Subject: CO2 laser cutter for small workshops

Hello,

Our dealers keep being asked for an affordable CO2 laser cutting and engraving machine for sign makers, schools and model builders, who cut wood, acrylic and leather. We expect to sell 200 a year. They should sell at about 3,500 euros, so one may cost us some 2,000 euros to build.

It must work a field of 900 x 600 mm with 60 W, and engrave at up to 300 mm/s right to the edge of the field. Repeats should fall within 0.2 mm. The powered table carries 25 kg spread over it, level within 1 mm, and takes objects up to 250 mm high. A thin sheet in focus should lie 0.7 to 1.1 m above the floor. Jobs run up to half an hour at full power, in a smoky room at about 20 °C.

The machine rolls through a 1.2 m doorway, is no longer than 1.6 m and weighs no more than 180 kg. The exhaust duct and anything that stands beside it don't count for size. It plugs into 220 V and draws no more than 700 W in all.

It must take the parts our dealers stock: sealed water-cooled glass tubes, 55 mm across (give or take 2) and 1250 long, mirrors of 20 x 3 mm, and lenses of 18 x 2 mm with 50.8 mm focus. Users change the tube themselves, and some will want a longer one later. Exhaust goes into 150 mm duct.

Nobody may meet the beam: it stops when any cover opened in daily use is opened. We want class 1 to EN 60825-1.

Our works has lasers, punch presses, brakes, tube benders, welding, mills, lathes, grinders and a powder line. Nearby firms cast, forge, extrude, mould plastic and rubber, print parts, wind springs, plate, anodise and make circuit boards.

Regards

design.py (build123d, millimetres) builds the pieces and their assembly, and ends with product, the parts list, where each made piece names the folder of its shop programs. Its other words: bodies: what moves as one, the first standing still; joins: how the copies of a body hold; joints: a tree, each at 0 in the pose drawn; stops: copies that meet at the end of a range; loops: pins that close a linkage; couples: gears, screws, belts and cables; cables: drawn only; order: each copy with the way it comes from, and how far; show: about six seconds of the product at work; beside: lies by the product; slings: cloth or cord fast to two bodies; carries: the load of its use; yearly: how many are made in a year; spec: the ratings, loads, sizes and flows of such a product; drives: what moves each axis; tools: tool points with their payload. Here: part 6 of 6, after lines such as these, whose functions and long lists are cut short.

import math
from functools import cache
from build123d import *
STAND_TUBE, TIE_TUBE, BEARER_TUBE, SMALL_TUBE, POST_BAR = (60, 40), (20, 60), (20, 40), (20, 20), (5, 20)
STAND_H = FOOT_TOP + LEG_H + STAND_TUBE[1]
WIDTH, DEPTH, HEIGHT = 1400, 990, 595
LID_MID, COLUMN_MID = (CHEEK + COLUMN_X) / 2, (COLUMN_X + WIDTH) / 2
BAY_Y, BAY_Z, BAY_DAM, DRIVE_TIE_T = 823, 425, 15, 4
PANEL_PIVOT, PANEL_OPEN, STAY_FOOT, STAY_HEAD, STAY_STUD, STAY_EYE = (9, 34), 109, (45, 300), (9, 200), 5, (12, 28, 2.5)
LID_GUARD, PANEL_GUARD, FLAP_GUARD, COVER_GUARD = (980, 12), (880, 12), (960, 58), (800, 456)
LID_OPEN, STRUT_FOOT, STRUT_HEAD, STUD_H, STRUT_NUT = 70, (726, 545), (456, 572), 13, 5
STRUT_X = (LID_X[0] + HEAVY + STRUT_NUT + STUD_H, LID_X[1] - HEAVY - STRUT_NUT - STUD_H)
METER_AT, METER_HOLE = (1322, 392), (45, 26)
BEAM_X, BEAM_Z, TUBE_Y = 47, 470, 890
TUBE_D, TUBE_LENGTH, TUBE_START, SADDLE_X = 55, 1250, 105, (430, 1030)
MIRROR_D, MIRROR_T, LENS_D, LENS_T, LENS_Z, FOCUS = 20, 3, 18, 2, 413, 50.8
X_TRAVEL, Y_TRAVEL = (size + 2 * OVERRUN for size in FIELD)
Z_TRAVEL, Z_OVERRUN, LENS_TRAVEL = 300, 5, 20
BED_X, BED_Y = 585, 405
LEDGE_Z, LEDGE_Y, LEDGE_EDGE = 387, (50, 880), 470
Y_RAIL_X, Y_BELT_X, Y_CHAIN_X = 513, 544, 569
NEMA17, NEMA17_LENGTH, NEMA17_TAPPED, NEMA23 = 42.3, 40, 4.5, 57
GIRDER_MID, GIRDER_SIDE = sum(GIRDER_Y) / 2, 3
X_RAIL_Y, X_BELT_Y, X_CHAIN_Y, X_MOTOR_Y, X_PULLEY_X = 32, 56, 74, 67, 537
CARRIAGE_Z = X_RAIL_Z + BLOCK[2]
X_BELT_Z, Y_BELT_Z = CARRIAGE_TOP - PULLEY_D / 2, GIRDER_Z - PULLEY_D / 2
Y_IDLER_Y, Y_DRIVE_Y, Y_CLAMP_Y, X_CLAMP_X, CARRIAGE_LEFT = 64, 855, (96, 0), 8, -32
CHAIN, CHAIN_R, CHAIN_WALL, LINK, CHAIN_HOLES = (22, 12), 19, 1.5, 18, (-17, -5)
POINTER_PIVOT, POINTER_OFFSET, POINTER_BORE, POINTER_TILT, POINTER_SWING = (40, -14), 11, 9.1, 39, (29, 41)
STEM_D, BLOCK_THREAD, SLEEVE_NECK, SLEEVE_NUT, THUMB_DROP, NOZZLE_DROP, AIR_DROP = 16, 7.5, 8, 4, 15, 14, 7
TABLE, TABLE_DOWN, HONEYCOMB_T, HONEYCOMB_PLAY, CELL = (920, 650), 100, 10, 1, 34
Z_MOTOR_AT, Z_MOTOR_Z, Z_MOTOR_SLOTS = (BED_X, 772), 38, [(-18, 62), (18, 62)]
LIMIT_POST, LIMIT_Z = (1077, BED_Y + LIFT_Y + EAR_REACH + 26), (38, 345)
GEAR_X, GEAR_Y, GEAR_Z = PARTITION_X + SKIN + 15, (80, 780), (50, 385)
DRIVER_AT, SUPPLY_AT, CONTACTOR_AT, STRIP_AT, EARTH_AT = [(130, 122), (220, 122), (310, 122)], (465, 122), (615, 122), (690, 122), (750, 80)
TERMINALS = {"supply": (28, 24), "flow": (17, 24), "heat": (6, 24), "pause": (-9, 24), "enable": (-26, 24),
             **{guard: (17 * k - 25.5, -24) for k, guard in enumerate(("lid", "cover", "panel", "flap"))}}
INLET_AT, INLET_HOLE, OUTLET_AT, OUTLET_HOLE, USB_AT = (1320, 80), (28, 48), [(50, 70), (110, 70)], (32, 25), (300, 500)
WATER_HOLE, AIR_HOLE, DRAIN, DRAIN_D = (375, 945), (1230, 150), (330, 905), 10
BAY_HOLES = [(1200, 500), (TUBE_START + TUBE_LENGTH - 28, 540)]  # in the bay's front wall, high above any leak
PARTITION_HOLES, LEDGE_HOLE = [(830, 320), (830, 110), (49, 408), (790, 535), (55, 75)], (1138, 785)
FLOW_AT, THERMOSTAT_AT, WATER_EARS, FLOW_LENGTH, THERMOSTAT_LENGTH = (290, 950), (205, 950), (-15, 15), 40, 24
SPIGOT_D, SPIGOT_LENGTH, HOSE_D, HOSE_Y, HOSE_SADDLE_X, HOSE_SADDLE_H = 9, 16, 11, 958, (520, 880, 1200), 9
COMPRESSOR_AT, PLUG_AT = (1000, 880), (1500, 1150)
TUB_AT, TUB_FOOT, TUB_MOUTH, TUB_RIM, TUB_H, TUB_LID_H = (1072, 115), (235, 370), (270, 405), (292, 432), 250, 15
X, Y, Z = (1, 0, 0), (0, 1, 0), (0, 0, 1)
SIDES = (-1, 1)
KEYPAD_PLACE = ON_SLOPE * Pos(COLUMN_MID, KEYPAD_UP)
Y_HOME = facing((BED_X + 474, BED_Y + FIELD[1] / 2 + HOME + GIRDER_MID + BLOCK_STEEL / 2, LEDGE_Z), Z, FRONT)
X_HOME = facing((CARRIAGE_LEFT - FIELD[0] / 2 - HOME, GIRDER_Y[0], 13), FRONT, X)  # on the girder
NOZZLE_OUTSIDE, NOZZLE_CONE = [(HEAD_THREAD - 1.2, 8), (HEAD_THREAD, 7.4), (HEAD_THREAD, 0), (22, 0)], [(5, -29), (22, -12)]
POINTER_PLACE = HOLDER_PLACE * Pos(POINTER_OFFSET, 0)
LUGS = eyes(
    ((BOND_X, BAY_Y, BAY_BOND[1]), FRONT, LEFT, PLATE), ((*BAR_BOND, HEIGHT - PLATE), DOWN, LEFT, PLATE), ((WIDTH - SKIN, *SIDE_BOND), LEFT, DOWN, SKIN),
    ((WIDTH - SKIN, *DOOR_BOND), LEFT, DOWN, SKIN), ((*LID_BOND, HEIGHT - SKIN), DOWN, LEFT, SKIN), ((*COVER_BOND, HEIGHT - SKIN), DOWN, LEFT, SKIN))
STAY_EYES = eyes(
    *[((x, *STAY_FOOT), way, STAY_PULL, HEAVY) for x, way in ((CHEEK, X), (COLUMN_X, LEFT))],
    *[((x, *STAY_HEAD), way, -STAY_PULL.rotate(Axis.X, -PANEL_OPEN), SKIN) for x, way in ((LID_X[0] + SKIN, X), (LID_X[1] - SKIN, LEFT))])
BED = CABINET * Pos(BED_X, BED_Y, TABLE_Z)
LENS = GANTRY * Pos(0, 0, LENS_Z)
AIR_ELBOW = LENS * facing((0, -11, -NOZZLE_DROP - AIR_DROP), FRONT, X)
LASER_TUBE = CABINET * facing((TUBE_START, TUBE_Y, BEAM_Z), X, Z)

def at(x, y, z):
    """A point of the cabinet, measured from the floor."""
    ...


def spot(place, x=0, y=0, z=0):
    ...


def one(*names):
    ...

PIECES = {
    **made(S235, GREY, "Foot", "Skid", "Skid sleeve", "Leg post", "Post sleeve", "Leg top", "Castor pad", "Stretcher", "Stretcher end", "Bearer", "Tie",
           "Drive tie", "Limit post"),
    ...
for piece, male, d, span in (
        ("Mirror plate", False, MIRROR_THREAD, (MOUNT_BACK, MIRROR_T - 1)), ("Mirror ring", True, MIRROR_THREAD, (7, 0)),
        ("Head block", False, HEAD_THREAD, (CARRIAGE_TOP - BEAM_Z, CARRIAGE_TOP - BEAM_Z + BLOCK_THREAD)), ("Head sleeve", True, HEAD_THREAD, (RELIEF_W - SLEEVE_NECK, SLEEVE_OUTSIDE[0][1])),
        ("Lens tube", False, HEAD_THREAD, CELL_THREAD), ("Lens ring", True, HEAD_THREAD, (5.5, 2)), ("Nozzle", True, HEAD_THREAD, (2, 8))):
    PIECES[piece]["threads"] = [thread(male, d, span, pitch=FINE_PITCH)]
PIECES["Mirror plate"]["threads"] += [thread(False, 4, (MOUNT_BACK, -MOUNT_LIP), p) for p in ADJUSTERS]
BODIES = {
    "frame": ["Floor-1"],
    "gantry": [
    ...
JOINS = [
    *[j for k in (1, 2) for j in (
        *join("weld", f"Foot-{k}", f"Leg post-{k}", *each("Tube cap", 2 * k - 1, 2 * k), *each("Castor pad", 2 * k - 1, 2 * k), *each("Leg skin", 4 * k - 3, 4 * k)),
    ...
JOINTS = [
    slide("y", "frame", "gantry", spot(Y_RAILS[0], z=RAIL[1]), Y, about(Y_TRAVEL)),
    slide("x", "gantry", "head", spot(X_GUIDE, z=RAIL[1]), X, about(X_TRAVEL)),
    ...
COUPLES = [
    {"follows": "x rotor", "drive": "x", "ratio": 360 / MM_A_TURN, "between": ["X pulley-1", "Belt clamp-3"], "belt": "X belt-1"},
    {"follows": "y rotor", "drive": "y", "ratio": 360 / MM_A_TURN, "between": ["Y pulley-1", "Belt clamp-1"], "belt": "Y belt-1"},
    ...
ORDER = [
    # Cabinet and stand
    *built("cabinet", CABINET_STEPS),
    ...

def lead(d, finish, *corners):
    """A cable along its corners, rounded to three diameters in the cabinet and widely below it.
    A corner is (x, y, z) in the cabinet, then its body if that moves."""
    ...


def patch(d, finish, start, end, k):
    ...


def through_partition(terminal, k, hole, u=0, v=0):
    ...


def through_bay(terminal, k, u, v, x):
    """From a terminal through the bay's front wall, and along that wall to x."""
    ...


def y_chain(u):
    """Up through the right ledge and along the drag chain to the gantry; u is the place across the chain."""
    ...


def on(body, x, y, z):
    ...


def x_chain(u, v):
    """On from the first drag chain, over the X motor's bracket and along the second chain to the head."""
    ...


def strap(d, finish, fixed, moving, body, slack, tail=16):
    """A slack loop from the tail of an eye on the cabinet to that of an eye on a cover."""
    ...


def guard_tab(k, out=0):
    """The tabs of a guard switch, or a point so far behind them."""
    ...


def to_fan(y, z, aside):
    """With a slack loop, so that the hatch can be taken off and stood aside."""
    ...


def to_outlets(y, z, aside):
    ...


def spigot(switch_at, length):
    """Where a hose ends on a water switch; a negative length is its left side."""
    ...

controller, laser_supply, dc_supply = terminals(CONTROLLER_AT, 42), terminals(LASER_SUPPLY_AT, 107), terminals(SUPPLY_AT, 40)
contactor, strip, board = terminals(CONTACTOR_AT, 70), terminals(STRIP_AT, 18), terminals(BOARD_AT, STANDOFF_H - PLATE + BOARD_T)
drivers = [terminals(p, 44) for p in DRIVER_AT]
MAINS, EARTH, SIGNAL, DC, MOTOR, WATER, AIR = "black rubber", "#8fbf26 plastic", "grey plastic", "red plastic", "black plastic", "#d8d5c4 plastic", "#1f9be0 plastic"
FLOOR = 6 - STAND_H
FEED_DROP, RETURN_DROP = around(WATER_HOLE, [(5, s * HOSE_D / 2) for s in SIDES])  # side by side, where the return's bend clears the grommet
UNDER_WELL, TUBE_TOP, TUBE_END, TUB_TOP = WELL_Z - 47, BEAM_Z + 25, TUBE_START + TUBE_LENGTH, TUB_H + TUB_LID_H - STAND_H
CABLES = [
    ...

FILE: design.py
    # Earths, and the two wire-rope stays that hold the open front panel and earth it
    lead(3, EARTH, (INLET_AT[0] + 4, DEPTH - 30, 68), (INLET_AT[0] + 4, STRIP_AT[0] + 8, 68), (GEAR_X + 60, *strip(8, -27)[1:]), strip(8, -27)),
    patch(3, EARTH, strip(-8, -27), laser_supply(-72, -48), 32),
    patch(3, EARTH, strip(-8, -22), dc_supply(70, 15), 33),
    lead(3, EARTH, strip(8, -27), (GEAR_X + 40, 720, 95), (GEAR_X + 40, 828, 119), *to_fan(828, 119, 10)),
    lead(3, EARTH, *through_partition(strip(-8, -17), 34, 1, 1, 1), *to_outlets(831, 111, 5)),
    lead(3, EARTH, *[(OUTLET_AT[k][0] + 1, DEPTH - 25 - out, OUTLET_AT[k][1] + 5) for k, out in ((1, 0), (1, 25), (0, 25), (0, 0))]),
    strap(3, EARTH, LUGS[0], LUGS[4], "lid", [(-50, -12, 0), (-50, 0, -30)]),
    strap(3, EARTH, LUGS[1], LUGS[5], "tube cover", [(-70, 0, -35)]),
    strap(3, EARTH, LUGS[2], LUGS[3], "side door", [(-10, 0, -70)]),
    *[strap(2, "stainless steel", STAY_EYES[k], STAY_EYES[k + 2], "front panel", [(0, 20, -195), (0, 0, -95)], STAY_EYE[1]) for k in (0, 1)],
    # 24 V and signals
    patch(3, DC, dc_supply(-70, 27), controller(70, 15), 7),
    *[patch(3, DC, dc_supply(-70, 22 - 5 * k), driver(28, -22), 8 + k) for k, driver in enumerate(drivers)],
    patch(3, DC, dc_supply(-70, 27), board(*TERMINALS["supply"]), 11),
    *[patch(3, SIGNAL, controller(55 * (k - 1) + 12, -55), driver(-12, 40) if k != 1 else driver(12, 40), 12 + k) for k, driver in enumerate(drivers)],
    patch(3, SIGNAL, controller(70, -15), laser_supply(-72, 40), 15),
    patch(3, SIGNAL, board(*TERMINALS["enable"]), laser_supply(-72, 25), 16),
    patch(3, SIGNAL, board(*TERMINALS["pause"]), controller(-42, 55), 35),
    lead(5, SIGNAL, controller(-60, 55), (1275, 140, 360), (COLUMN_MID, 110, 470), tuple((KEYPAD_PLACE * Pos(0, 0, -22)).position)),
    lead(4, SIGNAL, controller(65, 55), (1300, 265, 360), (1300, *USB_AT), (WIDTH - 25, *USB_AT)),
    # Motors
    lead(4, MOTOR, *through_partition(drivers[0](28, 0), 17, 0, 6, 4), *y_chain(6), on("gantry", Y_CHAIN_X + 6, X_MOTOR_Y + 34, LEDGE_Z + 7 + 2 * CHAIN_R),
         on("gantry", Y_CHAIN_X + 6, X_MOTOR_Y + 34, 492), on("gantry", X_PULLEY_X, X_MOTOR_Y + 34, 492), on("gantry", X_PULLEY_X, X_MOTOR_Y + 34, X_BELT_Z + NEMA17 / 2 + 5)),
    lead(4, MOTOR, *through_partition(drivers[1](28, 0), 18, 0, -4, -6), (1100, 826, 314), (BED_X - 14, 805, 314), (BED_X - 14, 805, Y_BELT_Z), (BED_X - 14, Y_DRIVE_Y - NEMA17 / 2 - 5, Y_BELT_Z)),
    lead(4, MOTOR, *through_partition(drivers[2](28, 0), 19, 1, 0, -6), (1100, 830, 104), (700, Z_MOTOR_AT[1], Z_MOTOR_Z + 49), (Z_MOTOR_AT[0] + NEMA23 / 2 + 6, Z_MOTOR_AT[1], Z_MOTOR_Z + 49)),
    # Sensors and pointer
    *[lead(2.5, SIGNAL, *through_partition(controller(25 + 5 * k, 55), 20 + k, 1, -8, 4 * k), (1120, 822, 110 + 4 * k), (LIMIT_POST[0] - 5, 750, z), (LIMIT_POST[0] - 5, LIMIT_POST[1] + 6, z))
      for k, z in enumerate(LIMIT_Z)],
    lead(2.5, SIGNAL, *through_partition(controller(40, 55), 22, 0, 3, -5), (1037, 833, 315),  # under the ledge and up round its inner edge, away from the belt
         (1037, Y_HOME.position.Y, 360), (1037, Y_HOME.position.Y, 392), (Y_HOME.position.X - 6, Y_HOME.position.Y, 392)),
    lead(2.5, SIGNAL, *through_partition(controller(50, 55), 23, 0, -7, 4), *y_chain(-7), on("gantry", Y_CHAIN_X - 7, GIRDER_MID, LEDGE_Z + 7 + 2 * CHAIN_R), on("gantry", 520, GIRDER_MID, 417),
         on("gantry", -512, GIRDER_MID, 417), on("gantry", -508, 13, 417), on("gantry", -500, 13, 408), *[on("gantry", X_HOME.position.X, 13, z) for z in (408, 412)]),
    *[lead(4, SIGNAL, *through_partition(board(*TERMINALS[name]), k, 2, -7, v), (x, PARTITION_HOLES[2][0] - 7, PARTITION_HOLES[2][1] + v), (x, y, 400),
           (x, y, 382), (guard_tab(n)[0] + 20, y, 382), guard_tab(n, 8), guard_tab(n))
      for name, n, k, v, x, y in (("lid", 1, 24, -1, 1135, 12), ("panel", 3, 37, -6, 1145, 22))],
    lead(4, SIGNAL, *through_partition(board(*TERMINALS["flap"]), 38, 4), (1130, *PARTITION_HOLES[4]), (1100, FLAP_GUARD[1], 42), guard_tab(4, 12), guard_tab(4)),
    *[lead(2.5, SIGNAL, guard_tab(k), guard_tab(k, 8), guard_tab(k + 4, 8), guard_tab(k + 4)) for k in (1, 2, 3, 4)],  # on to each neighbour
    lead(4, SIGNAL, *through_bay(board(*TERMINALS["cover"]), 25, 6, -6, guard_tab(2)[0]), *[(guard_tab(2)[0], y, BAY_Z + 8) for y in (BAY_Y + 9, 938)], guard_tab(2, 20), guard_tab(2)),
    *[lead(2.5, SIGNAL, *through_bay(board(*TERMINALS[name]), 26 + k, 2 - 4 * k, 4 * k - 2, x + 9), (x + 9, BAY_Y + 9, BAY_Z + 7), (x + 9, y - 10, BAY_Z + 7))
      for k, (name, (x, y)) in enumerate((("flow", FLOW_AT), ("heat", THERMOSTAT_AT)))],
    *[lead(1.2, finish, *through_partition(controller(-27 + 5 * k, 55), 28 + k, 0, u, 4), *x_chain(u, 3 + 2 * k), on("head", 60 + 3 * k, 30, 480),
           *[on("pointer", *(Pos(0, 0, CARRIAGE_Z) * POINTER_PLACE * Pos(0, 2 - 4 * k, z)).position) for z in (34, 16)])
      for k, (finish, u) in enumerate(((DC, -3.7), (MOTOR, -5)))],
    # High voltage and its return
    lead(6, "red rubber", laser_supply(72, 50), (BAY_HOLES[1][0], 737, 355), *[(BAY_HOLES[1][0], y, z) for y, z in ((780, 400), (780, BAY_HOLES[1][1]), (TUBE_Y, BAY_HOLES[1][1]), (TUBE_Y, TUBE_TOP - 1))]),
    lead(3, MOTOR, (TUBE_START + 28, TUBE_Y, TUBE_TOP - 1), (TUBE_START + 28, TUBE_Y, 520), (TUBE_START + 28, BAY_Y + 9, 520),
         *[(x, y, BAY_HOLES[0][1] + 7) for x, y in ((1100, BAY_Y + 9), (BAY_HOLES[0][0] - 6, BAY_Y + 9), (BAY_HOLES[0][0] - 6, 760))],
         (METER_AT[0] - 12, METER_AT[1], 520), (METER_AT[0] - 12, METER_AT[1], HEIGHT - 20)),
    lead(3, MOTOR, laser_supply(-72, -33), (METER_AT[0] + 12, 593, 272), (METER_AT[0] + 12, METER_AT[1], 500), (METER_AT[0] + 12, METER_AT[1], HEIGHT - 20)),
    # Water: pump > anode end; cathode end > thermostat > flow switch > open in the tub. Each hose is clipped on its spigots, and the feed lies in saddles on the shelf.
    lead(HOSE_D, WATER, (TUB_AT[0], TUB_AT[1] + 120, 70 - STAND_H), (TUB_AT[0], TUB_AT[1] + 120, 130 - STAND_H), (TUB_AT[0], TUB_AT[1] + 160, TUB_TOP - 60), (TUB_AT[0], TUB_AT[1] + 170, TUB_TOP + 60),
         (985, 380, TUB_TOP + 20), (900, 470, FLOOR + 20), (740, 500, FLOOR), (500, 660, FLOOR), (*FEED_DROP, FLOOR), (*FEED_DROP, BAY_Z + 35),
         (445, HOSE_Y + 8, BAY_Z + 35), (490, HOSE_Y, BAY_Z + HOSE_SADDLE_H), (TUBE_END - 95, HOSE_Y, BAY_Z + HOSE_SADDLE_H), (TUBE_END - 95, HOSE_Y, 555), (TUBE_END - 55, TUBE_Y, 555), (TUBE_END - 55, TUBE_Y, TUBE_TOP - 10)),
    lead(HOSE_D, WATER, (TUBE_START + 55, TUBE_Y, TUBE_TOP - 10), (TUBE_START + 55, TUBE_Y, 555), (110, THERMOSTAT_AT[1], 555), (110, THERMOSTAT_AT[1], BAY_Z + 12), spigot(THERMOSTAT_AT, -THERMOSTAT_LENGTH)),
    lead(HOSE_D, WATER, spigot(THERMOSTAT_AT, THERMOSTAT_LENGTH), spigot(FLOW_AT, -FLOW_LENGTH)),
    lead(HOSE_D, WATER, spigot(FLOW_AT, FLOW_LENGTH), (RETURN_DROP[0] + 2, RETURN_DROP[1], BAY_Z + 12), (*RETURN_DROP, 30), (355, RETURN_DROP[1], FLOOR + 12),
         (355, 645, FLOOR), (500, 395, FLOOR), (660, 130, FLOOR + 10), (790, 10, FLOOR + 110),
         (900, -70, TUB_TOP + 45), (TUB_AT[0], TUB_AT[1] - 165, TUB_TOP + 60), (TUB_AT[0], TUB_AT[1] - 165, TUB_TOP - 50), (TUB_AT[0], TUB_AT[1] - 165, TUB_TOP - 120)),
    lead(6, MAINS, (TUB_AT[0] + 20, TUB_AT[1] + 130, 66 - STAND_H), (TUB_AT[0] + 40, TUB_AT[1] + 170, TUB_TOP + 35), (1080, 420, TUB_TOP), (1000, 640, FLOOR), (300, 1060, FLOOR),
         (OUTLET_AT[0][0] + 10, DEPTH + 70, -120), (OUTLET_AT[0][0], DEPTH + 80, OUTLET_AT[0][1]), (OUTLET_AT[0][0], DEPTH + 42, OUTLET_AT[0][1])),
    # Air: compressor > both drag chains > nozzle
    lead(6, AIR, (COMPRESSOR_AT[0] + 115, COMPRESSOR_AT[1], 70 - STAND_H), (AIR_HOLE[0], COMPRESSOR_AT[1], 70 - STAND_H), (AIR_HOLE[0], DEPTH + 50, -250), (AIR_HOLE[0], DEPTH + 50, AIR_HOLE[1]),
         (AIR_HOLE[0], 870, AIR_HOLE[1]), (AIR_HOLE[0], PARTITION_HOLES[0][0], PARTITION_HOLES[0][1] + 4), *x_chain(0, -3), on("head", 50, 20, 505), on("head", 30, -40, 490),
         on("lens tube", 0, -26, 450), on("lens tube", 0, -23, LENS_Z - NOZZLE_DROP - AIR_DROP + 16)),
    lead(6, MAINS, (COMPRESSOR_AT[0] - 95, COMPRESSOR_AT[1], 70 - STAND_H), (840, COMPRESSOR_AT[1], 70 - STAND_H), (700, 1040, FLOOR), (400, 1090, FLOOR),
         (OUTLET_AT[1][0] + 60, DEPTH + 80, -120), (OUTLET_AT[1][0], DEPTH + 80, OUTLET_AT[1][1]), (OUTLET_AT[1][0], DEPTH + 42, OUTLET_AT[1][1])),
]

product = {
    "name": "CO2 laser cutter and engraver 900 x 600, 60 W",
    "yearly": 200,
    "pieces": PIECES,
    "bodies": BODIES,
    "joins": JOINS,
    "joints": JOINTS,
    "couples": COUPLES,
    "loops": [{"between": [f"cylinder {k}", "lid"], "at": at(STRUT_X[k - 1], *STRUT_HEAD), "axis": X} for k in (1, 2)],
    "slings": [["X chain run-1", "gantry", "head"], ["Y chain run-1", "frame", "gantry"]],  # each drag chain is fast to two bodies and rolls between them
    "stops": [
        *[{"joint": "x", "at": s * X_TRAVEL / 2, "between": ["X block-1", f"X stop screw-{k}"]} for k, s in enumerate(SIDES, 1)],
        *[{"joint": "y", "at": s * Y_TRAVEL / 2, "between": ["Y block-1", f"Y stop screw-{k}"]} for k, s in enumerate(SIDES, 1)],
        {"joint": "z", "at": TABLE_DOWN - Z_TRAVEL, "between": ["Table ear-1", "Housing screw-1"]},
        {"joint": "z", "at": TABLE_DOWN + Z_OVERRUN, "between": ["Table ear-1", "Z stop screw-1"]},
        {"joint": "focus", "at": 0, "between": ["Lens tube-1", "Head sleeve-1"]},
        *[{"joint": "pointer", "at": tilt - POINTER_TILT, "between": ["Pointer holder-1", "Carriage plate-1"]} for tilt in POINTER_SWING],
        {"joint": "lid", "at": 0, "between": ["Lid-1", "Bumper-1"]},
        {"joint": "lid", "at": LID_OPEN, "between": ["Strut rod-1", "Strut cylinder-1"]},
        {"joint": "tube cover", "at": 0, "between": ["Tube cover-1", "Bumper-3"]},
        {"joint": "tube cover", "at": 180, "between": ["Moving leaf-3", "Fixed leaf-3"]},
        {"joint": "side door", "at": 0, "between": ["Side door-1", "Door post-1"]},
        {"joint": "side door", "at": 180, "between": ["Moving leaf-5", "Fixed leaf-5"]},
        {"joint": "front panel", "at": 0, "between": ["Front panel-1", "Panel magnet-1"]},
        {"joint": "front panel", "at": PANEL_OPEN, "between": ["Front panel-1", "Sill-1"]},  # its stays come taut just before, and take the load
        {"joint": "floor flap", "at": 0, "between": ["Floor flap-1", "Floor-1"]},
    ],
    # 0.4 N m on a pulley of 40 mm a turn gives 63 N; 1.2 N m on screws of 3 mm lead, at 30% efficiency, gives 750 N.
    "drives": [
        {"joint": "x", "by": ["X stator-1", "X rotor-1"], "rated": 45, "peak": 63, "speed": 300},
        {"joint": "y", "by": ["Y stator-1", "Y rotor-1"], "rated": 45, "peak": 63, "speed": 300},
        {"joint": "z", "by": ["Z stator-1", "Z rotor-1"], "rated": 550, "peak": 750, "speed": 6},
    ],
    "tools": [
        {"on": "Nozzle-1", "at": spot(LENS, z=-FOCUS), "payload_kg": 0},
        {"on": "Honeycomb-1", "at": spot(BED, z=SMALL_TUBE[1] + HONEYCOMB_T), "payload_kg": 25},
    ],
    "carries": [{"on": ["Honeycomb-1"], "newtons": 250}],
    "cables": CABLES,
    "order": ORDER,
    "beside": one("Tub", "Tub lid", "Tub handle", "Tub clip", "Water pump", "Compressor"),
    "show": [
        {"move": {"lid": LID_OPEN}, "seconds": 1},
        {"move": {"z": TABLE_DOWN - 4, "x": -400, "y": 250}, "seconds": 1},
        {"move": {"x": 400}, "seconds": 1},
        {"move": {"y": -250}, "seconds": 0.8},
        {"move": {"x": -400}, "seconds": 1},
        {"move": {"x": 0, "y": 200}, "seconds": 0.8},
        {"move": {"lid": 0}, "seconds": 0.8},
        {"move": {"x": -250, "y": 0}, "seconds": 0.8},
    ],
    "spec": {"grams": 146000, "volts": 220, "watts": 700, "flows": [
        {"of": "air", "bar": 0.3, "in": spot(AIR_ELBOW, 0, 3, 12), "out": spot(LENS, z=NOZZLE_CONE[0][1] - NOZZLE_DROP + 1), "bore": 2},
        {"of": "water", "bar": 0.3, "in": spot(LASER_TUBE, 9, 0, TUBE_LENGTH - 55), "out": spot(LASER_TUBE, 9, 0, 55), "bore": 4}]},
}
